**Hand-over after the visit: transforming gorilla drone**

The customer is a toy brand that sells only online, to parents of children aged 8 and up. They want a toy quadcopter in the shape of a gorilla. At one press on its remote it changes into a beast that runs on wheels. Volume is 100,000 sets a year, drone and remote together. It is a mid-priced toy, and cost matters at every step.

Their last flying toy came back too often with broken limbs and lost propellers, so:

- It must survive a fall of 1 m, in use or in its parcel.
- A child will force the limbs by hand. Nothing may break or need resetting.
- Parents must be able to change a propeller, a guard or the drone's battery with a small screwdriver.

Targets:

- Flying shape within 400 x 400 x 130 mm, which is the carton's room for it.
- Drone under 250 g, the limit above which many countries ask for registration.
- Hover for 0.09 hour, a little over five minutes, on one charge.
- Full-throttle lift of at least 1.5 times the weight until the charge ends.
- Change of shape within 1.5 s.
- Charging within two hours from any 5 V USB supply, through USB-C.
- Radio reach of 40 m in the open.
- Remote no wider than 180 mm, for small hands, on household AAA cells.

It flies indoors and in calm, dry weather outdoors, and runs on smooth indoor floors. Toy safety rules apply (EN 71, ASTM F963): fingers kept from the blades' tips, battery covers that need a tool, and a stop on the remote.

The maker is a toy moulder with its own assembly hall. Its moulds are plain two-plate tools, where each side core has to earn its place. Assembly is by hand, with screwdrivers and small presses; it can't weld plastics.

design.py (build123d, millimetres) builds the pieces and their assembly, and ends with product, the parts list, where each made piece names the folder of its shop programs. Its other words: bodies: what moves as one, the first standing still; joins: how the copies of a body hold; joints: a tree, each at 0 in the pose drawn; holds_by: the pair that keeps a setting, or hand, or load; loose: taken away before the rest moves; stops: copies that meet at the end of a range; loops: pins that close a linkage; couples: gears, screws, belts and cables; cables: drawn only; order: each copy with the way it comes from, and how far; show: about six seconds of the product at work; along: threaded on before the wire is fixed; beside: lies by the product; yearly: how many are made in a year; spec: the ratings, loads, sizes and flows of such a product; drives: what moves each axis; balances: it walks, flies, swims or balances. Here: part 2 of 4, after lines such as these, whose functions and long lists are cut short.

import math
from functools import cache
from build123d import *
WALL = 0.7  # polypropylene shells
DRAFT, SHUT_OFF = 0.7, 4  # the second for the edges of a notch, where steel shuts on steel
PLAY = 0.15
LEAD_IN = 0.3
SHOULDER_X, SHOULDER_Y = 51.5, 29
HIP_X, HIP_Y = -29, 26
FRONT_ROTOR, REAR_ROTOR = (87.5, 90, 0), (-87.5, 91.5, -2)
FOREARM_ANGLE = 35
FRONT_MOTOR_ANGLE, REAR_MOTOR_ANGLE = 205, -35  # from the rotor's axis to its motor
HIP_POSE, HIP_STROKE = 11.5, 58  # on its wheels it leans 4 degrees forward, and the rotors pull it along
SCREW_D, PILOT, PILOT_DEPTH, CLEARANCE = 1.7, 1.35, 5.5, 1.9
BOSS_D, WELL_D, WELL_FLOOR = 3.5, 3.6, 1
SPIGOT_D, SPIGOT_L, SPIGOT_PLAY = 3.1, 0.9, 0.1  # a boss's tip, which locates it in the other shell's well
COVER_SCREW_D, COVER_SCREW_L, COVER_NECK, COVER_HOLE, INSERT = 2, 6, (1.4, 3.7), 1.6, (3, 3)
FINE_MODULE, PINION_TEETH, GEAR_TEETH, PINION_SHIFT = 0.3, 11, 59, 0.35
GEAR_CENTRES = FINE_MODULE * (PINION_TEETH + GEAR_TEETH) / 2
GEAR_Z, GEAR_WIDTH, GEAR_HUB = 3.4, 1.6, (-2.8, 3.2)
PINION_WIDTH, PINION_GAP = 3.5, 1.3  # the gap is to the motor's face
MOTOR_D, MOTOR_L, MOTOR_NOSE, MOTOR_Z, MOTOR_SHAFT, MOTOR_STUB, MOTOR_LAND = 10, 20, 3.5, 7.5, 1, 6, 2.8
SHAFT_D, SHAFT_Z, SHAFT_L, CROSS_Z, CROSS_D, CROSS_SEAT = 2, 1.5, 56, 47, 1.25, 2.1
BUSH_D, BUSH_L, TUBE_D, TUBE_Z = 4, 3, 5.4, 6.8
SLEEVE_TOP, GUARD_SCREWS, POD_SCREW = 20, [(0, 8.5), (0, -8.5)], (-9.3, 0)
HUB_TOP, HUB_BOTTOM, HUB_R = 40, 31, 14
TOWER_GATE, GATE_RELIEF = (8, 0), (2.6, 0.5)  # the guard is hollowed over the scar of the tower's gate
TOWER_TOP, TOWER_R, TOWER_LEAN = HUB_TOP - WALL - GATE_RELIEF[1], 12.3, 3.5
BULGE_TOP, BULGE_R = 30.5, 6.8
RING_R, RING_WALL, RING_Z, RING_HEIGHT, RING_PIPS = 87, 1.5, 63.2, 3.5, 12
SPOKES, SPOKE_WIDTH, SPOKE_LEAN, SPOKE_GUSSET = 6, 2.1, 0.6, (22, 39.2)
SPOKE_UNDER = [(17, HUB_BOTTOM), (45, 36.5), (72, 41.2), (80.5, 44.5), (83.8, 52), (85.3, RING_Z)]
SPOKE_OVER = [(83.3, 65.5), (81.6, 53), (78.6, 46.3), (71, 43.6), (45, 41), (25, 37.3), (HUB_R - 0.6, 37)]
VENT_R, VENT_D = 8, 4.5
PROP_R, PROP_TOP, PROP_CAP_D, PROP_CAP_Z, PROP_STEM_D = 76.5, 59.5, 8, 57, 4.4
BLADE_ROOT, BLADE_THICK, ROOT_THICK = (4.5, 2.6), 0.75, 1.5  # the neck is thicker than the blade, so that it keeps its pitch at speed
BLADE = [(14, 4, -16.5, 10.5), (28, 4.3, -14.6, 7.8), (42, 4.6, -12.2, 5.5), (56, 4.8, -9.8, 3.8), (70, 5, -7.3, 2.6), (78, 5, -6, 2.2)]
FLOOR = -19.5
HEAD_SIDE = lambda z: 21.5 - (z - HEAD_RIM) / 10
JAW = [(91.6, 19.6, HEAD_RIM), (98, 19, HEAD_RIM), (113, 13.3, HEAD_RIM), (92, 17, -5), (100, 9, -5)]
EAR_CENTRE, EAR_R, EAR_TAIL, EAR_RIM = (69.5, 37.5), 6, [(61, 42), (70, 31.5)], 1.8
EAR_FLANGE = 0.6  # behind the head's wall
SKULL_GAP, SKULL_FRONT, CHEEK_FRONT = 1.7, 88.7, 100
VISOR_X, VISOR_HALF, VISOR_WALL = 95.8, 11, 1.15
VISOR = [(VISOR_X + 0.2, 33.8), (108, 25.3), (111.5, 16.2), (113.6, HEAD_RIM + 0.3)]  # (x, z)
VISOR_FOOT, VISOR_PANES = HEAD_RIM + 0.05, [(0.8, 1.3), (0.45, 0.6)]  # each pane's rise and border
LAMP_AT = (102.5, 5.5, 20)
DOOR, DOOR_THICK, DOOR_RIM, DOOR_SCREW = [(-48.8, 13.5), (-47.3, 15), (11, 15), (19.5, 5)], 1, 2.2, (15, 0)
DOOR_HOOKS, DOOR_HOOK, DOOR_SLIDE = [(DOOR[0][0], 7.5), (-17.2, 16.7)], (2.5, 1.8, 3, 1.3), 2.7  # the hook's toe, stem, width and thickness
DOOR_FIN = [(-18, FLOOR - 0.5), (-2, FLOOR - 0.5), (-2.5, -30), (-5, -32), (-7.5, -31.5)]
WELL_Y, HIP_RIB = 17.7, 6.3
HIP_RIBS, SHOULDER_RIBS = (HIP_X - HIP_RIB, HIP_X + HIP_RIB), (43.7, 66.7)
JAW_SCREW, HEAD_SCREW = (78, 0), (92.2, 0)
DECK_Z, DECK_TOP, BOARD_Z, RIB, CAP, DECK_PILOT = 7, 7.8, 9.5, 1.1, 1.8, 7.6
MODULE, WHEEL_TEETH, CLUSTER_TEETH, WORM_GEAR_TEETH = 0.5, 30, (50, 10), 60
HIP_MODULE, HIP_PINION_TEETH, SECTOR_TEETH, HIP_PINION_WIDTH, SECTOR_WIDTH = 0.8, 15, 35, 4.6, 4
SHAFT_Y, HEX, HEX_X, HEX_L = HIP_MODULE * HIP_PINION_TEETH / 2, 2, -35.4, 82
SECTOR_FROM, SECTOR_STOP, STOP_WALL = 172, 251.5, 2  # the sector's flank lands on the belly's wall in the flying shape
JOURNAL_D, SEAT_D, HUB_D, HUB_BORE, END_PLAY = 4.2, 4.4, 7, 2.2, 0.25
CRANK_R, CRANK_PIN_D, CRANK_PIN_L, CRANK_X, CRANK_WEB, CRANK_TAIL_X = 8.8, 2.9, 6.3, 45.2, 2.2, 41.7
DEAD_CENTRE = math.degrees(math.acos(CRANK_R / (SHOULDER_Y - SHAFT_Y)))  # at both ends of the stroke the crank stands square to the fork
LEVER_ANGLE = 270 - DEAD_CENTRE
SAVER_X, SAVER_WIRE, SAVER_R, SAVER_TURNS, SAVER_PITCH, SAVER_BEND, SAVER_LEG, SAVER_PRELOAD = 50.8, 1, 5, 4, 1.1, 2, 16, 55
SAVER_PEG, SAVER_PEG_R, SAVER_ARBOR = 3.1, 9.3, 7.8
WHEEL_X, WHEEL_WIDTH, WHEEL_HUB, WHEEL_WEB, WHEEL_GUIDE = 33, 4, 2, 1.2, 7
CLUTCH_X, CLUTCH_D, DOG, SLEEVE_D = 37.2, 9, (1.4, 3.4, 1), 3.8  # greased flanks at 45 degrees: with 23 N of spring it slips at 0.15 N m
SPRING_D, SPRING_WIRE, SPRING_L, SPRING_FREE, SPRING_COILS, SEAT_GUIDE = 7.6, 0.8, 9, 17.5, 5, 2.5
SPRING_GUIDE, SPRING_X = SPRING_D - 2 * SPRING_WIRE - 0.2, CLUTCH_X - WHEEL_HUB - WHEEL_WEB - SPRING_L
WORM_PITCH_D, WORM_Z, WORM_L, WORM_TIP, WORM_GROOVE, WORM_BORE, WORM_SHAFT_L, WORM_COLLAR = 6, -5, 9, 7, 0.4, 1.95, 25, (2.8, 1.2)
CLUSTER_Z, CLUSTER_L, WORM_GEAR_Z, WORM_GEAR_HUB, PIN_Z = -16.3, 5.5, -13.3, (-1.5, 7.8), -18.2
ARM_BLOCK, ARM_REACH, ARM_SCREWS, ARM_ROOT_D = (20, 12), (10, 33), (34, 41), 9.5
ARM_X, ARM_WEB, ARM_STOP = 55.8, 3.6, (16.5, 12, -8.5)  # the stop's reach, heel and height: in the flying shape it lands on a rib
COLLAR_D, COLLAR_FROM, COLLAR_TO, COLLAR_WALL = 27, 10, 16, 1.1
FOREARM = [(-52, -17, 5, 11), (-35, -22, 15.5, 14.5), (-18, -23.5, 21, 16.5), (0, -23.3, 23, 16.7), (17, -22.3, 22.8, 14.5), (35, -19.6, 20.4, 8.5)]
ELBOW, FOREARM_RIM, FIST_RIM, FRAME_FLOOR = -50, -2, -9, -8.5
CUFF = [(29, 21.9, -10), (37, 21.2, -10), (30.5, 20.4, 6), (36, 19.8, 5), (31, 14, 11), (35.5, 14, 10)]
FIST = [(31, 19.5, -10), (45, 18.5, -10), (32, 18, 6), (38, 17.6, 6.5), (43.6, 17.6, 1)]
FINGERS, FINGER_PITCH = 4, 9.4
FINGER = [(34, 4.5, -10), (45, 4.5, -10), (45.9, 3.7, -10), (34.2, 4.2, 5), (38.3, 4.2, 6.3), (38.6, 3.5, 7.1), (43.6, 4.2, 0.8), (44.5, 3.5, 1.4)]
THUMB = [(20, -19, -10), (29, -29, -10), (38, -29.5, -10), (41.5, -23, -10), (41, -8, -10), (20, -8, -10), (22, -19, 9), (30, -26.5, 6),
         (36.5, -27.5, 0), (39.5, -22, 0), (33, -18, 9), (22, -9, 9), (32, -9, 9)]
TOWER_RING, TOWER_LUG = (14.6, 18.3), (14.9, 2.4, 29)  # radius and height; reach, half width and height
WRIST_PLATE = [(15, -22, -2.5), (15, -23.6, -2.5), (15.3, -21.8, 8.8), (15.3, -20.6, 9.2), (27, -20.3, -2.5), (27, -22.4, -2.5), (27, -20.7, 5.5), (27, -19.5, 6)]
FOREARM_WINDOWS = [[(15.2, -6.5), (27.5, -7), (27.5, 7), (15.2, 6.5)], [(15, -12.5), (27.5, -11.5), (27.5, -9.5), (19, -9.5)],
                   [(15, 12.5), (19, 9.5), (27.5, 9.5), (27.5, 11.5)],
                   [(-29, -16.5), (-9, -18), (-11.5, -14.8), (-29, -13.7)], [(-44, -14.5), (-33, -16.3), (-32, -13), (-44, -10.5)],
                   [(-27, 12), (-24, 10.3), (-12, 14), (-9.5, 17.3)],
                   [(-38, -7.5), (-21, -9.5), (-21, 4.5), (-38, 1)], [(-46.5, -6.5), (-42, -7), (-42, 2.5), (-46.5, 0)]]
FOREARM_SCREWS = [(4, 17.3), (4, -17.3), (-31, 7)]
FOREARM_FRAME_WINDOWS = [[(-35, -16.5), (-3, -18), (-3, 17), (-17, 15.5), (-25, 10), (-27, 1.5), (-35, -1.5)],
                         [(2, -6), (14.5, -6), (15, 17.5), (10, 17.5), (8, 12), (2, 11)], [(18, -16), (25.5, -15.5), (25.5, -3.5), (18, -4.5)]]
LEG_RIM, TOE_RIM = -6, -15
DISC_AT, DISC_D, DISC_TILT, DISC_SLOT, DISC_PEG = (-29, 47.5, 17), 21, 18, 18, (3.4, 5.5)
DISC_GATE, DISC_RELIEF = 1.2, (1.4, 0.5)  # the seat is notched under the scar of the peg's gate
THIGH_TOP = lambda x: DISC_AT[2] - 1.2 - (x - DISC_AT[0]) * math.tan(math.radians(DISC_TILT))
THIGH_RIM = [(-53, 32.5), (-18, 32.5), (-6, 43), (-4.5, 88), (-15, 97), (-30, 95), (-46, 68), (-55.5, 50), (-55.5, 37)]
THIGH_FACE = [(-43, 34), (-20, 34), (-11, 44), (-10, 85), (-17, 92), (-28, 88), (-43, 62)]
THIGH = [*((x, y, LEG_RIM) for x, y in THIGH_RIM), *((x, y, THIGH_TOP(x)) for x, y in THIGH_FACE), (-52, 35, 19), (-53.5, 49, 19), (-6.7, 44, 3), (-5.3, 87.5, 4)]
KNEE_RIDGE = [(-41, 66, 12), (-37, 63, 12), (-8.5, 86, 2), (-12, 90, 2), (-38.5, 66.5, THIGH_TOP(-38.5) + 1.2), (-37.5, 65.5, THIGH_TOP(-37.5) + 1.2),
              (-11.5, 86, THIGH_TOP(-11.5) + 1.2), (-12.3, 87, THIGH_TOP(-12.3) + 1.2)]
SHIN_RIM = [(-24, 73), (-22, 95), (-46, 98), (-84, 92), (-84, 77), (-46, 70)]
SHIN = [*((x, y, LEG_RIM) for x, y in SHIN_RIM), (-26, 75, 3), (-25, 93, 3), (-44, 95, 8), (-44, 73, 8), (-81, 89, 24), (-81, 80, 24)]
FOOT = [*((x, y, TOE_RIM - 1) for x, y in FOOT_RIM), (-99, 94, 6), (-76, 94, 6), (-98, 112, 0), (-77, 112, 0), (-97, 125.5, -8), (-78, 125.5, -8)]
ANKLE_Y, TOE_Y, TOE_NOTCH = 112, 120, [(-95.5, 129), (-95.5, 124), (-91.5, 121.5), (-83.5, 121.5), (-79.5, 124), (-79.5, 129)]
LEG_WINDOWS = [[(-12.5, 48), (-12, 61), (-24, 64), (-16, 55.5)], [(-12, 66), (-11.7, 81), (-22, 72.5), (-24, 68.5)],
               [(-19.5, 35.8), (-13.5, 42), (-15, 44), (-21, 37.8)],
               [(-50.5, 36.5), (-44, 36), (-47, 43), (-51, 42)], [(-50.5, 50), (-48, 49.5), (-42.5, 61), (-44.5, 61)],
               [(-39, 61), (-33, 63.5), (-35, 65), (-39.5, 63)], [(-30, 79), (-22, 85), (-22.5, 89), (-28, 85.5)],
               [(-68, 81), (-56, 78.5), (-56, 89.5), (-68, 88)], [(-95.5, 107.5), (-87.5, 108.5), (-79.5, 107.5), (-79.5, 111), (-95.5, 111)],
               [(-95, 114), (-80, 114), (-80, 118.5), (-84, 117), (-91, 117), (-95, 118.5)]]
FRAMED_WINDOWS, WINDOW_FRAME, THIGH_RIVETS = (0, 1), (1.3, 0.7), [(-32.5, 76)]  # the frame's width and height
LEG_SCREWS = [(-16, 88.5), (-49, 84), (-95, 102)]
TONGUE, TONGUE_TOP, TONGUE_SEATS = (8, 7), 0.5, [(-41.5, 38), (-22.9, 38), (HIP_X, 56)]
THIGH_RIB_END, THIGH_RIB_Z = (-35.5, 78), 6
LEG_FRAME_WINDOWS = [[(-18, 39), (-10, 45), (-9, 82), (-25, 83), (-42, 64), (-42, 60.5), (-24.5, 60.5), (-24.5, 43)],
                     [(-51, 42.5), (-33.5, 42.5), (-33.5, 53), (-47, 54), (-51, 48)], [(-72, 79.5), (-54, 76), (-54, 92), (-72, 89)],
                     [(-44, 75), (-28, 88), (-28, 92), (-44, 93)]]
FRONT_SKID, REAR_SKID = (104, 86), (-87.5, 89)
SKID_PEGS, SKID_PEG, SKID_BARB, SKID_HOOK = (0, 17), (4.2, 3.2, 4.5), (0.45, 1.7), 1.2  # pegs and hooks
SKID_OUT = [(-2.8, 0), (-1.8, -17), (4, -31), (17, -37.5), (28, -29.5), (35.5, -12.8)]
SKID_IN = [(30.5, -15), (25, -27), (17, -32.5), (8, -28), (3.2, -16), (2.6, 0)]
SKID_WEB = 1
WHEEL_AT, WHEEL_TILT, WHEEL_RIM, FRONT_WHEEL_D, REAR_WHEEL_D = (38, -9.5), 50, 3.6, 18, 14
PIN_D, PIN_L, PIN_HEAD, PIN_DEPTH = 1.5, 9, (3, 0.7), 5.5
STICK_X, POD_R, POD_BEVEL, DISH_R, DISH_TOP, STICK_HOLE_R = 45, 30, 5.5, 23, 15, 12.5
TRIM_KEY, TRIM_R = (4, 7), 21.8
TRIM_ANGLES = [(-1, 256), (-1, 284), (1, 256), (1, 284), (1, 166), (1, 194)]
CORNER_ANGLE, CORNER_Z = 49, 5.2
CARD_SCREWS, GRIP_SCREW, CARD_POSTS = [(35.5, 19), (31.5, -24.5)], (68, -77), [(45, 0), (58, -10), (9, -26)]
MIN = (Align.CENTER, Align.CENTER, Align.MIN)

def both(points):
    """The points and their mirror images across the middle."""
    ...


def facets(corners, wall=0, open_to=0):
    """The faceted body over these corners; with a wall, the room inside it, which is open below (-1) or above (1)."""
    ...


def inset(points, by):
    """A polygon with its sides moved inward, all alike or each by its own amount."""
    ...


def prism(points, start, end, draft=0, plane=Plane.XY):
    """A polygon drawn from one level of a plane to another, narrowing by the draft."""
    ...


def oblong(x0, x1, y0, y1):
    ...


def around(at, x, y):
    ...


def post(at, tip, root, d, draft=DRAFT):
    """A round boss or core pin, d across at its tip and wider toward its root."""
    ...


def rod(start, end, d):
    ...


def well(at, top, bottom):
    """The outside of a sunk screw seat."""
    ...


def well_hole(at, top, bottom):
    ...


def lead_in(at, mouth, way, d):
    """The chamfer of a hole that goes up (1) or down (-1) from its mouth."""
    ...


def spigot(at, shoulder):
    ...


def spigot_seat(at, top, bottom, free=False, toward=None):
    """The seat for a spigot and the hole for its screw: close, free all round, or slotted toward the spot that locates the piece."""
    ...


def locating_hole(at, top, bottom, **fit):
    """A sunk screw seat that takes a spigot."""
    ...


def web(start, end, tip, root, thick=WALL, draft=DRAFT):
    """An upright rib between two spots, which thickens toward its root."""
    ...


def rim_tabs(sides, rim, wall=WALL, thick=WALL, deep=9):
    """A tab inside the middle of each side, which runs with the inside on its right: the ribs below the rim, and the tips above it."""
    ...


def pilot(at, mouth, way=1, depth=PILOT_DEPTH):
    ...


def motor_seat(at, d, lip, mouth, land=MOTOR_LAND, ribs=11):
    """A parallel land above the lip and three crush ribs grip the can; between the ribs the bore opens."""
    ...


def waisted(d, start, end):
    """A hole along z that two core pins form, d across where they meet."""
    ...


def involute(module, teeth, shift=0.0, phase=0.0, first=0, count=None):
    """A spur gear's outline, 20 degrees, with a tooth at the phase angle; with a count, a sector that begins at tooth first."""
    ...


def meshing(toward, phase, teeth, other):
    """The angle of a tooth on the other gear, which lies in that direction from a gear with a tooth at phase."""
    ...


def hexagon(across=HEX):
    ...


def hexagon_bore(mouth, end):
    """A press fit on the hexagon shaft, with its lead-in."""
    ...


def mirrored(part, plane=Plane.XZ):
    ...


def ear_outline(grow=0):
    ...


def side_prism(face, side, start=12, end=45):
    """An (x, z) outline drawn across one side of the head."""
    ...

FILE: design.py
EAR_PLANE = Plane((0, HEAD_SIDE(0), 0), (1, 0, 0), (0, -1, -0.1))  # the head's left side, looking inward


@cache
def make_ear_left():
    """A button in the head's side, with a flange that lies between head and skull."""
    with BuildPart() as ear:
        add(side_prism(ear_outline(), 1) & prism(oblong(50, 90, 20, 55), 0, WALL + 0.1, plane=EAR_PLANE))
        add(side_prism(ear_outline(EAR_FLANGE), 1) & prism(oblong(50, 90, 20, 55), WALL + 0.05, SKULL_GAP - 0.2, plane=EAR_PLANE))
        add(side_prism(ear_outline(-EAR_RIM), 1) & prism(oblong(50, 90, 20, 55), -1, 0.4, plane=EAR_PLANE), mode=Mode.SUBTRACT)
    return ear.part


def make_ear_right():
    return mirrored(make_ear_left())


@cache
def make_visor():
    """Its foot is a fork that the head's screw clamps; two tubes behind it take the lamps."""
    half, (x, y, z) = VISOR_HALF - 0.08, LAMP_AT
    outer = [*VISOR, (80, VISOR_FOOT - 0.14), (80, VISOR[0][1])]
    with BuildPart() as room:
        add(prism(inset(outer, [VISOR_WALL] * 4 + [-1, -1]), -15, 15, plane=Plane.XZ))
        add([Plane.YZ * post((s * y, z), x + 1, 115, 5.3) for s in (1, -1)], mode=Mode.SUBTRACT)
    with BuildPart() as visor:
        add(prism(outer, -half, half, plane=Plane.XZ))
        for (top, foot), (rise, border) in zip((VISOR[:2], VISOR[1:3]), VISOR_PANES):
            top, foot = Vector(top), Vector(foot)
            down = (foot - top).normalized()
            add(facets([(p.X + ahead, s * (half - by), p.Y) for ahead, by in ((-0.2, border), (rise, border + 0.4)) for s in (1, -1)
                        for p in (top + down * by, foot - down * by)]))
        add([room.part, prism(oblong(70, VISOR_X + 0.2, -15, 15), 10, 40)], mode=Mode.SUBTRACT)
        add(prism(both([(79, 15), (111, 15), (111, half), (HEAD_SCREW[0] - 2.2, 3.2), (HEAD_SCREW[0] - 2.2, 1.3), (HEAD_SCREW[0] + 1, 1)]), 0, 10),
            mode=Mode.SUBTRACT)
        add([Plane.YZ * post((s * y, z), x + 5.3, x, 3.06, 0.55) for s in (1, -1)], mode=Mode.SUBTRACT)
    return visor.part


@cache
def make_jaw():
    top = VISOR_FOOT - 0.01
    with BuildPart() as room:
        add(facets(both(JAW), WALL + 0.15, 1))
        add(prism(oblong(85, 93, -4.7, 4.7), 1, 6, -10))
        add(well(HEAD_SCREW, top, -6), mode=Mode.SUBTRACT)
    with BuildPart() as jaw:
        add(facets(both(JAW)))
        add(room.part, mode=Mode.SUBTRACT)
        # the tab that is screwed to the belly, and the seat of the head's screw
        add(prism(oblong(JAW_SCREW[0] - 3, JAW[0][0] + 0.6, -4.5, 4.5), 0, 1))
        add([well(HEAD_SCREW, top, 0), post(JAW_SCREW, 5.6, 0, BOSS_D), spigot(JAW_SCREW, 0)])
        add([well_hole(HEAD_SCREW, top, -6), pilot(JAW_SCREW, -SPIGOT_L)], mode=Mode.SUBTRACT)
    return jaw.part


@cache
def make_battery_door():
    """The screw's thread is wound once through the narrow hole, and then keeps it on the door. The shut door holds the cell's socket in its clip."""
    (toe, stem, wide, thick), low, under = DOOR_HOOK, FLOOR - DOOR_RIM, FLOOR + WALL + 0.05
    hook = [(0, low), (stem, low), (stem, under + thick), (-toe, under + thick), (-toe, under + LEAD_IN), (LEAD_IN - toe, under), (0, under)]
    (x, y), edge = DOOR_HOOKS[1], DOOR[1][1]
    with BuildPart() as door:
        add(prism(both(DOOR), FLOOR, low))
        # four hooks go over the belly's floor when the door is slid back; those at the sides stand on ears
        add([prism(oblong(x, x + stem + DOOR_SLIDE, s * (edge - 0.5), s * (y + wide / 2)), FLOOR, low) for s in (1, -1)])
        add([Pos(*at) * prism(hook, -wide / 2, wide / 2, plane=Plane.XZ) for at in both(DOOR_HOOKS)])
        add([prism(inset(both(DOOR), DOOR_THICK), FLOOR - DOOR_THICK, low - 1), post(DOOR_SCREW, low, FLOOR, COVER_HOLE, 0)], mode=Mode.SUBTRACT)
        # thumb fins
        add([facets([(x, s * 13.5 + t * (0.75 + (z - FLOOR) * 0.02), z) for x, z in DOOR_FIN for t in (1, -1)]) for s in (1, -1)])
    return door.part


# ---- Rotor

def tower(bottom, wall=0):
    """The cone round the carrier, with the motor's bulge toward +x; with a wall, the room in it, where a rib holds the motor down."""
    shrink = 2 * wall
    cone = post((0, 0), TOWER_TOP - wall, bottom, 2 * TOWER_R - shrink,
                TOWER_LEAN) + post((GEAR_CENTRES, 0), BULGE_TOP - wall, bottom, 2 * BULGE_R - shrink, 2)
    rib = prism(oblong(GEAR_CENTRES + MOTOR_D / 2 - 1.1, GEAR_CENTRES + BULGE_R, -WALL / 2, WALL / 2), MOTOR_Z + MOTOR_L + 0.2, BULGE_TOP, -DRAFT)
    return cone - rib if wall else cone


def hub_holes(bottom, guard_screw=SPIGOT_D + SPIGOT_PLAY, pod_screw=CLEARANCE):
    """For the bearing tube, the screws and the cooling air, in the tower; the guard has others for the screws."""
    vents = [tuple(Vector(VENT_R, 0).rotate(Axis.Z, angle)) for angle in (30, 150, 210, 330)]
    return [post(at, bottom, HUB_TOP + 1, d, 0)
            for spots, d in (([(0, 0)], TUBE_D + 0.62), (GUARD_SCREWS, guard_screw), ([POD_SCREW], pod_screw), (vents, VENT_D)) for at in spots]


@cache
def make_carrier():
    """Holds a motor and its rotor's two bushes at the gears' centre distance."""
    plate = TOWER_TOP - WALL
    with BuildPart() as carrier:
        add([post((0, 0), TUBE_Z, plate, TUBE_D, 0.55), post((0, 0), HUB_TOP, plate, TUBE_D + 0.5)])
        with BuildSketch(Plane.XY.offset(plate)):
            SlotCenterPoint((0, 0), GUARD_SCREWS[0], BOSS_D + 0.6)
            SlotCenterPoint((POD_SCREW[0] / 2, 0), POD_SCREW, BOSS_D + 0.6)
        extrude(amount=-1)
        # two spigots clock it in the tower, and the pod's own screw holds it there
        add([post(at, plate - 4.5, plate, BOSS_D) for at in (*GUARD_SCREWS, POD_SCREW)] + [post(at, TOWER_TOP, plate, SPIGOT_D - 0.1, 4) for at in GUARD_SCREWS])
        add(facets(both([(2, 0.45, TUBE_Z), (5.3, 0.45, TUBE_Z), (4.7, 0.58, SLEEVE_TOP), (2, 0.76, plate), (3.2, 0.76, plate)])))
        add(post((GEAR_CENTRES, 0), TUBE_Z, HUB_TOP, MOTOR_D + 1.5, 0.55), mode=Mode.SUBTRACT)
        add(post((GEAR_CENTRES, 0), TUBE_Z, SLEEVE_TOP, MOTOR_D + 1.5, 0.55))
        # the motor is pushed down onto a lip; a bush is pressed into each end of the tube
        add([*motor_seat((GEAR_CENTRES, 0), MOTOR_D, MOTOR_Z, HUB_TOP), post((GEAR_CENTRES, 0), 0, SLEEVE_TOP, 5.5, 0)], mode=Mode.SUBTRACT)
        add([post((0, 0), TUBE_Z + BUSH_L, 0, BUSH_D - 0.08, 0.55), post((0, 0), HUB_TOP - BUSH_L, HUB_TOP + 1, BUSH_D - 0.08, 0.55),
             *waisted(3.1, TUBE_Z, HUB_TOP)], mode=Mode.SUBTRACT)
        add([pilot(at, TOWER_TOP, -1) for at in (*GUARD_SCREWS, POD_SCREW)], mode=Mode.SUBTRACT)
    return carrier.part


@cache
def make_guard():
    inner = RING_R - RING_WALL
    with BuildPart() as spoke:
        with BuildSketch(Plane.XZ):
            with BuildLine():
                Spline(SPOKE_UNDER)
                Polyline(SPOKE_UNDER[-1], (inner + 0.7, RING_Z), (inner + 0.7, RING_Z + RING_HEIGHT - 0.6), SPOKE_OVER[0])
                Spline(SPOKE_OVER)
                Polyline(SPOKE_OVER[-1], (SPOKE_OVER[-1][0], HUB_BOTTOM), SPOKE_UNDER[0])
            make_face()
            (root, _), (reach, high) = SPOKE_OVER[-1], SPOKE_GUSSET
            Polygon((root, HUB_BOTTOM + 4), (reach, HUB_BOTTOM + 4), (root, high), align=None)
        extrude(amount=SPOKE_WIDTH, both=True)
        add(prism(oblong(0, 100, -SPOKE_WIDTH / 2, SPOKE_WIDTH / 2), HUB_BOTTOM - 1, 70, SPOKE_LEAN), mode=Mode.INTERSECT)
    with BuildPart() as guard:
        with BuildSketch(Plane.XZ):
            Polygon((0, TOWER_TOP), (HUB_R - 1.3, TOWER_TOP), (HUB_R - WALL, HUB_BOTTOM), (HUB_R, HUB_BOTTOM), (HUB_R - 0.5, HUB_TOP - 0.6),
                    (HUB_R - 1.1, HUB_TOP), (0, HUB_TOP), align=None)
            Polygon((inner, RING_Z), (RING_R, RING_Z), (RING_R - 0.15, RING_Z + RING_HEIGHT - 0.5), (RING_R - 0.55, RING_Z + RING_HEIGHT),
                    (inner + 0.55, RING_Z + RING_HEIGHT), (inner + 0.15, RING_Z + RING_HEIGHT - 0.5), align=None)
        revolve(axis=Axis.Z)
        with PolarLocations(0, SPOKES, 30):
            add(spoke.part)
        with PolarLocations(inner + 0.2, RING_PIPS, 180 / RING_PIPS):
            add(post((0, 0), RING_Z + RING_HEIGHT - 0.7, RING_Z, 1.7, 2))
        add(hub_holes(HUB_BOTTOM, CLEARANCE, 2 * SCREW_D), mode=Mode.SUBTRACT)  # the head of the pod's screw clocks it
        add(post(TOWER_GATE, TOWER_TOP + GATE_RELIEF[1], TOWER_TOP - 1, GATE_RELIEF[0], 10), mode=Mode.SUBTRACT)
    return guard.part


def blade_section(r, lead, trail, drop, camber=0.07, wall=BLADE_THICK):
    """A cambered plate across the blade at one radius."""
    chord = math.hypot(lead - trail, drop)
    thick, rise = wall * chord / (lead - trail), camber * chord
    under = [(r, lead, PROP_CAP_Z), (r, (lead + trail) / 2, PROP_CAP_Z - drop / 2 + rise), (r, trail, PROP_CAP_Z - drop)]
    over = [(x, y, z + thick + extra) for (x, y, z), extra in zip(under, (0.1, 0.2, 0.1))]
    return Wire([Edge.make_spline(under), Edge.make_line(under[2], over[2]), Edge.make_spline(over[::-1]), Edge.make_line(over[0], under[0])])


def cross_screw_hole():
    """The seat of the screw's head, and its pilot through stem and rib."""
    return rod((0, 20, CROSS_Z), (0, -4, CROSS_Z), 0.95) + rod((0, 20, CROSS_Z), (0, CROSS_SEAT, CROSS_Z), 2.5)


@cache
def propeller_blank():
    """Turns anticlockwise, seen from above."""
    r, half = BLADE_ROOT
    root = blade_section(r, half, -half, 0, 0, ROOT_THICK)
    tip_r, lead, trail, _ = BLADE[-2]
    with BuildPart() as blade:
        add(Solid.make_loft([blade_section(*row) for row in BLADE]))
        with BuildSketch():
            with BuildLine():
                ThreePointArc((tip_r, lead - 0.4), (PROP_R, (lead + trail) / 2), (tip_r, trail + 0.4))
                Polyline((tip_r, trail + 0.4), (tip_r - 2, trail - 1), (90, trail - 1), (90, lead + 1), (tip_r - 3, lead + 1), (tip_r, lead - 0.4))
            make_face()
        extrude(amount=70, mode=Mode.SUBTRACT)
        add(Solid.make_loft([root, blade_section(*BLADE[0])], ruled=True))
        add(Solid.extrude(Face(root), (1.5 - r, 0, 0)))
    with BuildPart() as propeller:
        with BuildSketch(Plane.XZ):
            Polygon((SHAFT_D / 2 + 0.02, HUB_TOP + 0.2), (PROP_STEM_D / 2, HUB_TOP + 0.2), (PROP_STEM_D / 2 + 0.2, PROP_CAP_Z),
                    (PROP_CAP_D / 2, PROP_CAP_Z), (PROP_CAP_D / 2 - 0.2, PROP_TOP - 0.7),
                    (PROP_CAP_D / 2 - 0.9, PROP_TOP), (1.9, PROP_TOP), (1.8, SHAFT_Z + SHAFT_L), (SHAFT_D / 2 + 0.02, SHAFT_Z + SHAFT_L), align=None)
        revolve(axis=Axis.Z)
        with PolarLocations(0, 2):
            add(blade.part)
        add(prism(oblong(-1.2, 1.2, -3.3, -1.5), CROSS_Z - 1.5, PROP_CAP_Z + 0.3, -DRAFT))
        add(post((0, 0), SHAFT_Z + SHAFT_L, PROP_TOP + 1, 3.6, 2.9), mode=Mode.SUBTRACT)
        add([post((0, 0), CROSS_Z - 4, HUB_TOP, SHAFT_D + 0.12, 1), post((0, 0), CROSS_Z + 6, PROP_TOP, SHAFT_D + 0.12, 1)], mode=Mode.SUBTRACT)
    return propeller.part


@cache
def make_propeller_ccw():
    with BuildPart() as propeller:
        add(propeller_blank())
        add(cross_screw_hole(), mode=Mode.SUBTRACT)
    return propeller.part


def make_propeller_cw():
    return mirrored(make_propeller_ccw())


def make_rotor_shaft():
    with BuildPart() as shaft:
        Cylinder(SHAFT_D / 2, SHAFT_L, align=MIN)
        chamfer(shaft.edges().filter_by(GeomType.CIRCLE), LEAD_IN)
        with Locations((0, 0, CROSS_Z - SHAFT_Z)):
            Cylinder(CROSS_D / 2, 2 * SHAFT_D, rotation=(90, 0, 0), mode=Mode.SUBTRACT)
    return shaft.part


def make_pinion():
    with BuildPart() as pinion:
        with BuildSketch():
            add(involute(FINE_MODULE, PINION_TEETH, PINION_SHIFT))
            Polygon(*hexagon(MOTOR_SHAFT - 0.06), align=None, mode=Mode.SUBTRACT)  # its flats crush onto the round shaft
        extrude(amount=PINION_WIDTH)
    return pinion.part


def spur_wheel(teeth, hub, hub_d):
    with BuildPart() as gear:
        with BuildSketch():
            add(involute(FINE_MODULE, teeth, -PINION_SHIFT))
            with PolarLocations(5, 5):
                Circle(1.7, mode=Mode.SUBTRACT)
        extrude(amount=GEAR_WIDTH)
        with Locations((0, 0, 0.8)):
            Cylinder(FINE_MODULE * teeth / 2 - 1.4, 1, align=MIN, mode=Mode.SUBTRACT)
        add([post((0, 0), z, 0.4, hub_d) for z in hub])
    return gear.part


def make_gear():
    """The shaft is pressed to the bottom of its bore."""
    with BuildPart() as gear:
        add(spur_wheel(GEAR_TEETH, GEAR_HUB, 3.9))
        add([post((0, 0), SHAFT_Z - GEAR_Z, 5, SHAFT_D - 0.06, 0), lead_in((0, 0), GEAR_HUB[1], -1, SHAFT_D - 0.16)], mode=Mode.SUBTRACT)
    return gear.part


# ---- Shape-change drive

def make_cluster_gear():
    with BuildPart() as gear:
        extrude(involute(FINE_MODULE, CLUSTER_TEETH[0], -PINION_SHIFT), GEAR_WIDTH, dir=(0, 0, 1))
        with Locations((0, 0, 0.8)):
            Cylinder(6.1, 1, align=MIN, mode=Mode.SUBTRACT)
        extrude(involute(FINE_MODULE, CLUSTER_TEETH[1], PINION_SHIFT), CLUSTER_L, dir=(0, 0, 1))
        Hole(0.8)
    return gear.part


def make_worm_gear():
    """It is pressed up to the shaft's collar, which lies in its hub."""
    collar = WORM_Z - WORM_COLLAR[1] - WORM_GEAR_Z
    with BuildPart() as gear:
        add(spur_wheel(WORM_GEAR_TEETH, WORM_GEAR_HUB, 4.7))
        add([post((0, 0), -5, 10, SHAFT_D - 0.06, 0), post((0, 0), collar, 10, WORM_COLLAR[0] + 0.2, 0), lead_in((0, 0), collar, -1, SHAFT_D - 0.16)],
            mode=Mode.SUBTRACT)
    return gear.part


def make_worm():
    """One start, right-handed; the groove begins on +x at z = 0."""
    lead, root = math.pi * MODULE, WORM_PITCH_D / 2 - 1.25 * MODULE
    depth = WORM_TIP / 2 + 0.1 - root
    flare = WORM_GROOVE / 2 + depth * math.tan(math.radians(20))
    section = Face(Wire.make_polygon([(root, 0, -WORM_GROOVE / 2), (root + depth, 0, -flare), (root + depth, 0, flare), (root, 0, WORM_GROOVE / 2)]))
    turn = Solid.sweep(section, Wire([Edge.make_helix(lead, lead, root)]), is_frenet=True)
    with BuildPart() as worm:
        Cylinder(WORM_TIP / 2, WORM_L, rotation=(0, 0, 90), align=MIN)
        for k in range(-1, math.ceil(WORM_L / lead) + 1):
            add(Pos(0, 0, k * lead) * turn, mode=Mode.SUBTRACT)
        Hole(WORM_BORE / 2)
    return worm.part


def make_worm_shaft():
    """Worm and gear stop on its collar."""
    with BuildPart() as shaft:
        Cylinder(SHAFT_D / 2, WORM_SHAFT_L, align=MIN)
        chamfer(shaft.edges().filter_by(GeomType.CIRCLE), LEAD_IN)
        add(post((0, 0), WORM_Z - PIN_Z, WORM_Z - PIN_Z - WORM_COLLAR[1], WORM_COLLAR[0], 0))
    return shaft.part


def dog_bar(grow=0):
    tip, root, high = DOG
    return prism([(-root / 2 - grow, 0), (root / 2 + grow, 0), (tip / 2 + grow, high + grow), (-tip / 2 - grow, high + grow)], -CLUTCH_D, CLUTCH_D,
                 plane=Plane.YZ)


def make_worm_wheel():
    """Free on the dog's sleeve. The spring sits in its recess, and presses the groove at z = 0 onto the dog."""
    with BuildPart() as wheel:
        add(post((0, 0), 0, WHEEL_HUB, CLUTCH_D))
        extrude(Pos(0, 0, WHEEL_HUB) * involute(MODULE, WHEEL_TEETH), WHEEL_WIDTH, dir=(0, 0, 1))
        with Locations((0, 0, WHEEL_HUB + WHEEL_WEB)):
            Cylinder(5.6, WHEEL_WIDTH, align=MIN, mode=Mode.SUBTRACT)
        add(post((0, 0), WHEEL_GUIDE, WHEEL_HUB, SPRING_GUIDE))
        add([dog_bar(0.03), post((0, 0), -1, 8, SLEEVE_D + 0.35, 0)], mode=Mode.SUBTRACT)
    return wheel.part


def make_clutch_dog():
    """The worm wheel rides off its dog when a hind limb is forced. The sleeve butts on the spring seat, and so sets the spring."""
    end = CLUTCH_X - SPRING_X - SEAT_GUIDE
    with BuildPart() as clutch:
        add(dog_bar() & post((0, 0), 2, -1, CLUTCH_D - 0.6, 0))
        add([post((0, 0), 0, -2, CLUTCH_D, 0), post((0, 0), CLUTCH_X - CRANK_TAIL_X, -2, 5), post((0, 0), end, 0, SLEEVE_D, 0.55)])
        add(hexagon_bore(end, -7), mode=Mode.SUBTRACT)
    return clutch.part


def make_spring_seat():
    with BuildPart() as seat:
        add([post((0, 0), -1.2, 0, SPRING_D + 0.6, 0), post((0, 0), SEAT_GUIDE, 0, SPRING_GUIDE), post((0, 0), -4.5, -1.2, 4.6)])
        add(hexagon_bore(-4.5, 3), mode=Mode.SUBTRACT)
    return seat.part


def make_clutch_spring():
    """The room that the coil takes up"""
    with BuildPart() as spring:
        Cylinder(SPRING_D / 2, SPRING_L, align=MIN)
        Hole(SPRING_D / 2 - SPRING_WIRE)
    return spring.part


def make_hexagon_shaft():
    with BuildPart() as shaft:
        with BuildSketch():
            Polygon(*hexagon(), align=None)
        extrude(amount=HEX_L)
        add(post((0, 0), 0, HEX_L / 2, HEX - 2 * LEAD_IN, 45) + post((0, 0), HEX_L, HEX_L / 2, HEX - 2 * LEAD_IN, 45), mode=Mode.INTERSECT)
    return shaft.part


HIP_PINION_PHASE = 90 / HIP_PINION_TEETH  # a quarter tooth off the hexagon, so that two alike mesh


def make_hip_pinion():
    """Runs between two ribs, and is pressed home on its shaft with the timing mark in line with the crank."""
    shoulder, bottom = HIP_RIB - CAP / 2 - END_PLAY, HEX_X - HIP_X
    with BuildPart() as pinion:
        extrude(involute(HIP_MODULE, HIP_PINION_TEETH, phase=HIP_PINION_PHASE), HIP_PINION_WIDTH / 2, dir=(0, 0, 1), both=True)
        add([post((0, 0), s * shoulder, 0, 5.4) for s in (1, -1)] + [post((0, 0), bottom - 1.1, 1.1 - bottom, JOURNAL_D, 0)])
        add(prism(oblong(2, 4.7, -0.45, 0.45), 0, HIP_PINION_WIDTH / 2 + 0.5))
        add(hexagon_bore(1.1 - bottom, bottom), mode=Mode.SUBTRACT)
    return pinion.part


def make_crank():
    """It is pressed home on its shaft, and pushes dog and spring seat to their places."""
    shoulder, tail = SHOULDER_RIBS[0] + 1.1 - CRANK_X, CRANK_TAIL_X - CRANK_X
    with BuildPart() as crank:
        with BuildSketch():
            Circle(2.9)
            with Locations((CRANK_R / 2, 0)):
                SlotCenterToCenter(CRANK_R, 4.8)
        extrude(amount=CRANK_WEB)
        add([post((0, 0), shoulder, 0, 5.4), post((0, 0), tail, 0, JOURNAL_D, 0), post((CRANK_R, 0), CRANK_WEB + CRANK_PIN_L, 0, CRANK_PIN_D, 0)])
        chamfer(crank.edges().sort_by(Axis.Z)[-1], LEAD_IN)
        add(hexagon_bore(tail, HEX_X + HEX_L - CRANK_X), mode=Mode.SUBTRACT)
    return crank.part


def make_saver_spring():
    """Its crossed legs lie along x, and grip the upper arm's peg; the coil is drawn as the room that it takes up"""
    half, knee = SAVER_TURNS * SAVER_PITCH / 2, SAVER_R + SAVER_BEND
    with BuildPart() as leg:
        with BuildLine(Plane.XY.offset(half)) as path:
            RadiusArc((SAVER_R, 0), (knee, SAVER_BEND), SAVER_BEND)
            Line((knee, SAVER_BEND), (knee + SAVER_LEG, SAVER_BEND))
        with BuildSketch(Plane((SAVER_R, 0, half), z_dir=(0, 1, 0))):
            Circle(SAVER_WIRE / 2)
        sweep(path=path.line)
    with BuildPart() as spring:
        Cylinder(SAVER_R + SAVER_WIRE / 2 + 0.02, 2 * half + SAVER_WIRE + 0.04)
        Hole(SAVER_R - SAVER_WIRE / 2 - 0.02)
        add([leg.part, Rot(180, 0, 0) * leg.part])
    return spring.part


def two_way(points, half, draft=DRAFT, back=None):
    """A profile drawn to both sides of the parting, with draft; to the back as far as to the front, if nothing else is said."""
    return prism(points, 0, half, draft) + prism(points, 0, -(back or half), draft)


def tongue_holes(side):
    """Each takes a spigot of the leg, and its screw. The rear one locates the leg, the front one is a slot that clocks it, and the toe's is free."""
    return [Pos(y - HIP_Y, 0, side * (x - HIP_X)) * Rot(-90, 0, 0)
            * (spigot_seat((0, 0), TONGUE_TOP, -TONGUE[1] / 2 - 1, **fit) + post((0, 0), TONGUE_TOP, 30, BOSS_D + 0.7, 0))
            for (x, y), fit in zip(TONGUE_SEATS, ({}, {"toward": (0, 1)}, {"free": True}))]

@cache
def sector_blank(side):
    """About its hinge: x outward, y up. Left and right differ by half a tooth, and their feet are mirrored."""
    pitch, (wide, high), half = 360 / SECTOR_TEETH, TONGUE, SECTOR_WIDTH / 2
    phase = (meshing(0, side * HIP_PINION_PHASE - DEAD_CENTRE, HIP_PINION_TEETH, SECTOR_TEETH) - SECTOR_FROM) % pitch + SECTOR_FROM
    polar = lambda r, angle, aside=0: tuple(Vector(r, -aside).rotate(Axis.Z, angle))[:2]
    (rear, bar), (front, _), (_, toe) = ((side * (x - HIP_X), y - HIP_Y) for x, y in TONGUE_SEATS)
    ahead, behind = max(rear, front) + 3, 3 - min(rear, front)
    with BuildPart() as sector:
        extrude(involute(HIP_MODULE, SECTOR_TEETH, phase=phase, count=7), half, dir=(0, 0, 1), both=True)
        add(prism([(0, high / 2 - 0.2), polar(12.9, phase - pitch / 3), polar(8, SECTOR_STOP - 40), polar(12.9, SECTOR_STOP - 20), polar(12.9, SECTOR_STOP)],
                  -half, half))
        add(prism([polar(r, SECTOR_STOP, aside) for r, aside in ((0, STOP_WALL - 1), (16, STOP_WALL - 1), (16, -3), (0, -3))], -half, half), mode=Mode.SUBTRACT)
        add([post((0, 0), s * wide / 2, 0, HUB_D) for s in (1, -1)] + [post((0, 0), -7.5, 7.5, JOURNAL_D, 0)])
        # a neck, and a foot with three screws
        add(two_way(oblong(0, bar - 2, -high / 2, high / 2), wide / 2, 0.5))
        add(two_way(oblong(0, toe + 3, -high / 2, TONGUE_TOP), wide / 2, 0.5))
        add(two_way(oblong(bar - 3, bar + 3, -high / 2, TONGUE_TOP), ahead, 0.5, behind))
        add(two_way([(0, 0), (toe - 2.5, 0), (toe - 2.5, TONGUE_TOP + 0.5), (bar + 3, high / 2), (0, high / 2)], half, 0.5))
        # at half stroke the small hole faces the pinion's timing mark
        with Locations(polar(6.9, 180 + HIP_STROKE / 2)):
            Hole(1.9)
        with Locations(polar(11, 180 + HIP_STROKE / 2)):
            Hole(0.6)
        add([Pos(x, 0) * hole for x in (0, bar / 2) for hole in waisted(HUB_BORE, -8, 8)], mode=Mode.SUBTRACT)
    return sector.part


def make_hip_sector_left(side=1):
    with BuildPart() as sector:
        add(sector_blank(side))
        add(tongue_holes(side), mode=Mode.SUBTRACT)
    return sector.part


def make_hip_sector_right():
    return make_hip_sector_left(-1)


# ---- Forelimb

def arm_holes():
    return [rod((x, -25, 0), (x, PILOT_DEPTH - ARM_BLOCK[1] / 2, 0), PILOT) for x in ARM_SCREWS]


@cache
def upper_arm_blank():
    """The left one, about its hinge and its web: x outward, y up, z forward."""
    (wide, high), (start, end), (reach, heel, land) = ARM_BLOCK, ARM_REACH, ARM_STOP
    lug, ahead, behind = COLLAR_TO - COLLAR_WALL, SHOULDER_X + wide / 2 - ARM_X, ARM_X - SHOULDER_X + wide / 2
    rear, front = (x - ARM_X for x in SHOULDER_RIBS)
    with BuildPart() as arm:
        # the lever that is its stop, and the neck with the lugs that the collar stops on
        with BuildSketch():
            Circle(ARM_ROOT_D / 2)
            Polygon((-reach, land), (-heel, land), (0, 0.1 - ARM_ROOT_D / 2), (-1.5, ARM_ROOT_D / 2 - 0.4), (-reach, land + 3), align=None)
            Polygon(*both([(0, ARM_ROOT_D / 2 - 0.1), (start, high / 2 + 1.2), (lug, high / 2 + 1.2)])[::-1], align=None)
        extrude(amount=ARM_WEB / 2, both=True)
        add(prism(oblong(0, lug, -0.6, 0.6), 0, ahead, DRAFT))
        # hub and journals; the saver spring goes on from behind
        add([post((0, 0), rear + 0.75 + END_PLAY, 0, SAVER_ARBOR), post((0, 0), front - CAP / 2 - END_PLAY, 0, HUB_D),
             post((0, 0), rear - 1.5, front + 1.5, JOURNAL_D, 0)])
        peg, tip = Vector(SAVER_PEG_R, 0).rotate(Axis.Z, LEVER_ANGLE), SAVER_X - ARM_X - 2.8
        add([post(peg, tip, 0, SAVER_PEG, 0), post(peg, tip - LEAD_IN, tip, SAVER_PEG - 2 * LEAD_IN, 45)])
        # I-beam, and the tongue that the forearm is screwed to
        add(two_way(oblong(start, end, -high / 2, high / 2), 0.8))
        add([two_way(oblong(start, end, s * (high / 2 - 1), s * high / 2), ahead, 0.5, behind) for s in (1, -1)])
        add(two_way([(end - 2, -high / 2), (ARM_SCREWS[1] + 2, -high / 2), (ARM_SCREWS[1] + 2, 0.5), (end - 2, 2)], BOSS_D / 2, 0.5))
        add(waisted(HUB_BORE, rear - 2, front + 2), mode=Mode.SUBTRACT)
    return arm.part


def make_upper_arm_left():
    with BuildPart() as arm:
        add(upper_arm_blank())
        add(arm_holes(), mode=Mode.SUBTRACT)
    return arm.part


def make_upper_arm_right():
    return mirrored(make_upper_arm_left(), Plane.XY)


def make_collar():
    r, length = COLLAR_D / 2, COLLAR_TO - COLLAR_FROM
    with BuildPart() as collar:
        with BuildSketch(Plane.XZ) as section:
            Polygon((0, length), (r - 0.3, length), (r, 0), (r - COLLAR_WALL, 0), (r - 0.3 - COLLAR_WALL, length - COLLAR_WALL),
                    (0, length - COLLAR_WALL), align=None)
            fillet(section.vertices().filter_by(lambda v: v.X > 1 and abs(v.Y - length) < 0.01), 1.4)
            fillet(section.vertices().filter_by(lambda v: 1 < v.X < r - 1 and abs(v.Y - length + COLLAR_WALL) < 0.01), 0.5)
        revolve(axis=Axis.Z)
        Box(ARM_BLOCK[0] + 0.05, ARM_BLOCK[1] - 0.04, 20, mode=Mode.SUBTRACT)
    return collar.part


FOREARM_PLACE = Pos(*FRONT_ROTOR) * Rot(0, 0, FOREARM_ANGLE)
FOREARM_TOWER = Rot(0, 0, FRONT_MOTOR_ANGLE - FOREARM_ANGLE)


def in_forearm(x, y):
    return tuple((FOREARM_PLACE.inverse() * Pos(x, y)).position)[:2]


@cache
def forearm_body(wall=0):
    low = FIST_RIM - 1 - bool(wall)
    sections = [[(a - 0.4, low), (b + 0.4, low), (b - 1.2, top - 5.5), (b - 7, top - 0.8), ((a + b) / 2, top), (a + 7, top - 0.8),
                 (a + 1.2, top - 5.5)] for _, a, b, top in FOREARM]
    wires = []
    for k, (row, points) in enumerate(zip(FOREARM, sections)):
        before, after = max(k - 1, 0), min(k + 1, len(FOREARM) - 1)
        slopes = [(Vector(*q) - Vector(*p)).length / (FOREARM[after][0] - FOREARM[before][0]) for p, q in zip(sections[before], sections[after])]
        moved = inset(points, [0, *(wall * math.hypot(1, max(slopes[j], slopes[(j + 1) % 7])) for j in range(1, 7))])
        wires.append(Wire.make_polygon([(row[0], y, z) for y, z in moved]))
    arm = Solid.make_loft(wires).split(Plane((ELBOW, 0, 0), z_dir=(1, 0, -0.1)).offset(wall),
                                       Keep.TOP).split(Plane((33.5, 0, 0), z_dir=(1, 0, 0.05)), Keep.BOTTOM)
    return arm.fuse(*(facets(corners, wall, -1) for corners in (both(CUFF), both(FIST), THUMB)), FOREARM_TOWER * tower(low, wall)).clean()


def arm_room(top, bottom, draft):
    """The upper arm's way into the forearm."""
    half = ARM_BLOCK[0] / 2 + PLAY
    return prism([in_forearm(x, y) for x, y in oblong(SHOULDER_X - half, SHOULDER_X + half, SHOULDER_Y + 10, SHOULDER_Y + ARM_REACH[1] + PLAY)], top,
                 bottom, -draft)


@cache
def make_forearm_left():
    with BuildPart() as room:
        add(forearm_body(WALL))
        add([post(at, FOREARM_RIM + SPIGOT_L, 20, BOSS_D) for at in FOREARM_SCREWS], mode=Mode.SUBTRACT)
    with BuildPart() as forearm:
        add(forearm_body())
        reach, half, high = TOWER_LUG
        add([post((0, 0), TOWER_RING[1], 13, 2 * TOWER_RING[0], 12), prism(oblong(10, reach, -half, half), 14, high, 3), facets(WRIST_PLATE)])
        add([Pos(0, (k - (FINGERS - 1) / 2) * FINGER_PITCH) * facets(both(FINGER)) for k in range(FINGERS)])
        add(room.part, mode=Mode.SUBTRACT)
        add(prism([(-60, FOREARM_RIM), (27, FOREARM_RIM), (32, FIST_RIM), (60, FIST_RIM), (60, -20), (-60, -20)], -40, 40, plane=Plane.XZ),
            mode=Mode.SUBTRACT)
        add([prism(points, -3, 22) for points in FOREARM_WINDOWS], mode=Mode.SUBTRACT)
        add([FOREARM_TOWER * hole for hole in hub_holes(TOWER_TOP - 2)], mode=Mode.SUBTRACT)
        add([spigot(at, FOREARM_RIM + SPIGOT_L) for at in FOREARM_SCREWS])
        add([arm_room(ARM_BLOCK[1] / 2 + PLAY, -5, DRAFT), *(pilot(at, FOREARM_RIM) for at in FOREARM_SCREWS)], mode=Mode.SUBTRACT)
    return forearm.part


def make_forearm_right():
    return mirrored(make_forearm_left())


def skid_sockets(skid, place=Location()):
    """Walls and holes for a skid's two pegs."""
    wide, thick, high = SKID_PEG
    spots = [(skid[0], skid[1] + s) for s in SKID_PEGS]
    return ([place * prism(around(at, thick + 1.8, wide + 1.8), FRAME_FLOOR + high, FRAME_FLOOR + 0.3, -DRAFT) for at in spots],
            [place * prism(around(at, thick + 0.03, wide + 0.03), FRAME_FLOOR + high + 0.5, FRAME_FLOOR - 1, -0.55) for at in spots])


ARM_SEATS = [in_forearm(ARM_X, SHOULDER_Y + y) for y in ARM_SCREWS]


@cache
def make_forearm_frame_left():
    rim = [(ELBOW, -17.5), *((x, a + 0.3) for x, a, _, _ in FOREARM[1:-1]), (26.8, -21), (26.8, 21.5),
           *((x, b - 0.3) for x, _, b, _ in FOREARM[-2:0:-1]), (ELBOW, 6)]
    corners = [*((x, y, FOREARM_RIM) for x, y in rim), *((x, y, FRAME_FLOOR) for x, y in inset(rim, [2.5] * 5 + [0.3] + [2.5] * 5 + [1]))]
    walls, holes = skid_sockets(FRONT_SKID, FOREARM_PLACE.inverse())
    ribs, tabs = rim_tabs([(rim[k + 1], rim[k]) for k in (1, 2, 4, 6, 8, 9)], FOREARM_RIM)
    seat, top = -ARM_BLOCK[1] / 2, FOREARM_RIM + SPIGOT_L
    with BuildPart() as room:
        add(facets(corners, WALL, 1))
        add(walls + ribs + [well(at, seat, FRAME_FLOOR) for at in ARM_SEATS], mode=Mode.SUBTRACT)
    with BuildPart() as frame:
        add(facets(corners))
        add(room.part, mode=Mode.SUBTRACT)
        add(tabs + [well(at, top, FRAME_FLOOR + 0.3) for at in FOREARM_SCREWS])
        add([prism(points, FRAME_FLOOR - 1, FRAME_FLOOR + 1.2) for points in FOREARM_FRAME_WINDOWS] + holes, mode=Mode.SUBTRACT)
        add([locating_hole(at, top, FRAME_FLOOR) for at in FOREARM_SCREWS] + [well_hole(at, seat, FRAME_FLOOR) for at in ARM_SEATS],
            mode=Mode.SUBTRACT)
        add(arm_room(seat, 0, DRAFT), mode=Mode.SUBTRACT)
    return frame.part


def make_forearm_frame_right():
    return mirrored(make_forearm_frame_left())


# ---- Hind limb

LEG_TOWER = Pos(*REAR_ROTOR) * Rot(0, 0, REAR_MOTOR_ANGLE)
DISC_PLACE = Pos(*DISC_AT) * Rot(0, DISC_TILT, 0)
DISC_SEAT = DISC_AT[2] - DISC_PEG[1] - 0.02


def lowered(corners, to):
    """The same facets carried on below their rim."""
    rim = [c[:2] for c in corners if c[2] == LEG_RIM]
    return [*corners, *((x, y, to) for x, y in inset(rim, -0.25))]


@cache
def make_hind_leg_left():
    chunks = [lowered(THIGH, TOE_RIM - 1), lowered(SHIN, TOE_RIM - 1), FOOT]
    rear, front, toe = TONGUE_SEATS
    with BuildPart() as room:
        add([facets(corners, WALL, -1) for corners in chunks] + [LEG_TOWER * tower(TOE_RIM, WALL)])
        add([post(at, LEG_RIM + SPIGOT_L, 45, BOSS_D) for at in LEG_SCREWS] + [post(at, TONGUE_TOP, 30, BOSS_D) for at in TONGUE_SEATS], mode=Mode.SUBTRACT)
        add(post(DISC_AT, DISC_SEAT - WELL_FLOOR, 30, DISC_PEG[0] + 1.6), mode=Mode.SUBTRACT)
        # ribs tie the tongue's bosses to each other and to the walls
        add([web(a, b, THIGH_RIB_Z, 30, draft=0.55) for a, b in ((rear, toe), (front, toe), (toe, THIGH_RIB_END), *((at, (at[0], 30)) for at in (rear, front)))],
            mode=Mode.SUBTRACT)
    with BuildPart() as bezel:
        with BuildSketch(Plane.XZ):
            Polygon((DISC_D / 2 + 0.3, -1.4), (DISC_D / 2 + 4, -1.4), (DISC_D / 2 + 2.8, 0), (DISC_D / 2 + 1.1, 0), align=None)
        revolve(axis=Axis.Z)
    with BuildPart() as leg:
        add([facets(corners) for corners in chunks] + [LEG_TOWER * tower(TOE_RIM + 1), facets(KNEE_RIDGE),
                                                       (DISC_PLACE * bezel.part).split(Plane.ZX.offset(34.2), Keep.TOP)])
        wide, high = WINDOW_FRAME
        add([facets([(x, y, THIGH_TOP(x) + z) for by, z in ((wide, -0.2), (wide - high, high)) for x, y in inset(LEG_WINDOWS[k], -by)])
             & prism(inset(THIGH_FACE, 0.05), 0, 25, DRAFT) for k in FRAMED_WINDOWS])
        add([post(at, THIGH_TOP(at[0]) + 0.9, THIGH_TOP(at[0]) - 0.6, 1.4, 20) for at in THIGH_RIVETS])
        add(room.part, mode=Mode.SUBTRACT)
        add(prism([(20, LEG_RIM), (ANKLE_Y, LEG_RIM), (TOE_Y, TOE_RIM), (140, TOE_RIM), (140, -25), (20, -25)], -120, 10, plane=Plane.YZ),
            mode=Mode.SUBTRACT)
        add([prism(points, -20, 30) for points in (*LEG_WINDOWS, TOE_NOTCH)], mode=Mode.SUBTRACT)
        add([LEG_TOWER * hole for hole in hub_holes(TOWER_TOP - 2)], mode=Mode.SUBTRACT)
        # the tongue and the leads come in through the hip's inner wall
        add(prism(around((HIP_X, 31.2), TONGUE[0] + 2 * PLAY, 6.4), 5.5, -10, -DRAFT), mode=Mode.SUBTRACT)
        add([spigot(at, LEG_RIM + SPIGOT_L) for at in LEG_SCREWS] + [spigot(at, TONGUE_TOP) for at in TONGUE_SEATS])
        add([pilot(at, LEG_RIM) for at in LEG_SCREWS] + [pilot(at, TONGUE_TOP - SPIGOT_L, depth=7) for at in TONGUE_SEATS], mode=Mode.SUBTRACT)
        notch = prism(around((DISC_AT[0], DISC_AT[1] + DISC_GATE / 2), DISC_RELIEF[0], DISC_GATE + 0.8), DISC_SEAT - DISC_RELIEF[1], DISC_SEAT + 1)
        add([post(DISC_AT, DISC_SEAT, 30, DISC_PEG[0] + 0.1), post(DISC_AT, DISC_SEAT - 2, DISC_SEAT + 1, CLEARANCE, 0), notch], mode=Mode.SUBTRACT)
    return leg.part


def make_hind_leg_right():
    return mirrored(make_hind_leg_left())


@cache
def make_leg_frame_left():
    base = TOWER_R + (TOWER_TOP + REAR_ROTOR[2] - LEG_RIM) * math.tan(math.radians(TOWER_LEAN))
    pan = [tuple(Vector(*REAR_ROTOR) + Vector(base, 0).rotate(Axis.Z, 30 * k + 15))[:2] for k in range(12)]
    sole = [(-99, 96), (-76, 96), (-76.6, ANKLE_Y - 0.3), (-98.4, ANKLE_Y - 0.3)]
    # the thigh's inner side slopes so that it stops on the belly, just past the ground shape
    slopes = [(THIGH_RIM, [2.1] + [1.2] * (len(THIGH_RIM) - 1)), (SHIN_RIM, 1.2), (pan, 1.2), (sole, 1.2)]
    trays = [[*((x, y, LEG_RIM) for x, y in rim), *((x, y, FRAME_FLOOR) for x, y in inset(rim, by))] for rim, by in slopes]
    walls, holes = skid_sockets(REAR_SKID)
    ribs, tabs = rim_tabs([(THIGH_RIM[k + 1], THIGH_RIM[k]) for k in (1, 2, 6, 7)] + [(SHIN_RIM[k + 1], SHIN_RIM[k]) for k in (1, 2, 4)], LEG_RIM)
    seat, top = -TONGUE[1] / 2, LEG_RIM + SPIGOT_L
    with BuildPart() as room:
        add([facets(corners, WALL, 1) for corners in trays])
        add(ribs, mode=Mode.SUBTRACT)
    with BuildPart() as frame:
        add([facets(corners) for corners in trays])
        add(room.part, mode=Mode.SUBTRACT)
        add(walls + tabs + [well(at, top, FRAME_FLOOR + 0.3) for at in LEG_SCREWS] + [well(at, seat, FRAME_FLOOR + 0.3) for at in TONGUE_SEATS])
        add([prism(points, FRAME_FLOOR - 1, FRAME_FLOOR + 1.2) for points in LEG_FRAME_WINDOWS] + holes, mode=Mode.SUBTRACT)
        add([locating_hole(at, top, FRAME_FLOOR) for at in LEG_SCREWS] + [well_hole(at, seat, FRAME_FLOOR) for at in TONGUE_SEATS],
            mode=Mode.SUBTRACT)
    return frame.part


def make_leg_frame_right():
    return mirrored(make_leg_frame_left())


def make_hip_disc_left():
    """It lies at the thigh's slope; peg and slot are upright."""
    slope = Rot(0, DISC_TILT, 0)
    with BuildPart() as slot:
        with BuildSketch():
            SlotOverall(15.4, 1.2, rotation=-DISC_SLOT)
        extrude(amount=5, both=True)
        split(bisect_by=Plane(slope).offset(-0.25))
    with BuildPart() as disc:
        add([slope * post((0, 0), 0.15, -1.1, DISC_D - 1.1, 22), post((0, 0), -DISC_PEG[1], -0.55, DISC_PEG[0])])
        add([slot.part, pilot((0, 0), -DISC_PEG[1], depth=4.6)], mode=Mode.SUBTRACT)
    return disc.part


def make_hip_disc_right():
    return mirrored(make_hip_disc_left())


# ---- Skid and wheels

WHEEL_PLANE = Plane((*WHEEL_AT, 0), (0, 0, 1), (math.cos(math.radians(WHEEL_TILT)), math.sin(math.radians(WHEEL_TILT)), 0))
AXLE_FIRST = Rot(0, 0, -WHEEL_TILT)  # the finished skid has its axle along x
BOSS_FACE = -WHEEL_RIM / 2 - 0.25


def axle_core():
    return AXLE_FIRST * WHEEL_PLANE.location * post((0, 0), BOSS_FACE - PIN_DEPTH, 40, PIN_D - 0.06, 0)


@cache
def skid_blank():
    (wide, thick, high), (barb, tip) = SKID_PEG, SKID_BARB
    top = SKID_PEGS[1]
    with BuildSketch() as band:
        with BuildLine():
            Spline(SKID_OUT)
            Polyline(SKID_OUT[-1], (top + 3, 0), (top - 3.5, 0), SKID_IN[0])
            Spline(SKID_IN)
            Line(SKID_IN[-1], SKID_OUT[0])
        make_face()
    with BuildSketch() as hollow:
        with BuildLine():
            inner = [(0, -3), (0.3, -16.6), (5.5, -29.9), (17, -35.7), (26.6, -28.3), (31, -19.5)]
            Spline(inner)
            Polyline(inner[-1], (26, -14), (8, -3), inner[0])
        make_face()
    with BuildPart() as skid:
        extrude(band.sketch, thick / 2, both=True)
        for s in (1, -1):
            extrude(Pos(0, 0, s * SKID_WEB / 2) * hollow.sketch, thick, dir=(0, 0, s), mode=Mode.SUBTRACT)
        # each peg is split into a stub that takes the knocks and a hook that snaps over the socket's wall
        face, back = wide / 2, wide / 2 - SKID_HOOK
        peg = [(-face, -0.5), (face, -0.5), (face, high + 0.1), (face + barb, high + 0.1), (face - barb, high + tip), (back, high + tip), (back, 0),
               (back - 1, 0), (back - 1, high + tip), (1 - face, high + tip), (-face, high + tip - 1.2)]
        add([prism([(x + s * u, v) for u, v in peg], -thick / 2, thick / 2) for x, s in zip(SKID_PEGS, (1, -1))])
        add(WHEEL_PLANE.location * post((0, 0), BOSS_FACE, BOSS_FACE - PIN_DEPTH - 1, 4, 0))
    return AXLE_FIRST * skid.part


def make_skid():
    with BuildPart() as skid:
        add(skid_blank())
        add(axle_core(), mode=Mode.SUBTRACT)
    return skid.part


def make_wheel(d, spoke, slit=0):
    r = d / 2
    with BuildPart() as wheel:
        with BuildSketch(Plane.XZ):
            Polygon((r - 1.6, -WHEEL_RIM / 2), (r - 0.4, -WHEEL_RIM / 2), (r, 0), (r - 0.4, WHEEL_RIM / 2), (r - 1.6, WHEEL_RIM / 2), (r - 1.7, 0),
                    align=None)
            Polygon((0, -WHEEL_RIM / 2), (1.8, -WHEEL_RIM / 2), (1.9, 0), (1.8, WHEEL_RIM / 2 - 0.7), (0, WHEEL_RIM / 2 - 0.7), align=None)
        revolve(axis=Axis.Z)
        with BuildSketch():
            with PolarLocations(r / 2, 5):
                Rectangle(r - 2, spoke)
            if slit:
                with PolarLocations(r / 2 + 1.5, 5):
                    SlotOverall(r - 3, slit, mode=Mode.SUBTRACT)
        extrude(amount=0.5, both=True)
        Hole(PIN_D / 2 + 0.08)
    return wheel.part


def make_front_wheel():
    return make_wheel(FRONT_WHEEL_D, 2.8, 1)


def make_rear_wheel():
    return make_wheel(REAR_WHEEL_D, 1.7)


def make_wheel_pin():
    with BuildPart() as pin:
        Cylinder(PIN_HEAD[0] / 2, PIN_HEAD[1], align=MIN)
        fillet(pin.edges().sort_by(Axis.Z)[-1], 0.3)
        add(post((0, 0), -PIN_L, 0, PIN_D, 0))
        chamfer(pin.edges().sort_by(Axis.Z)[0], LEAD_IN)
    return pin.part


# ---- Remote

def either(points):
    """The points and their mirror images on the remote's left."""
    return [*points, *((-p[0], *p[1:]) for p in points[::-1] if p[0])]


def about_stick(side, angle):
    return Pos(side * STICK_X, 0) * Rot(0, 0, angle)


TRIM_PLACES = [about_stick(side, angle) * Pos(TRIM_R, 0) for side, angle in TRIM_ANGLES]
CORNER_PLACES = [about_stick(side, 90 - side * (90 - CORNER_ANGLE)) for side in (1, -1)]
CASE_SCREWS = either(CARD_SCREWS)
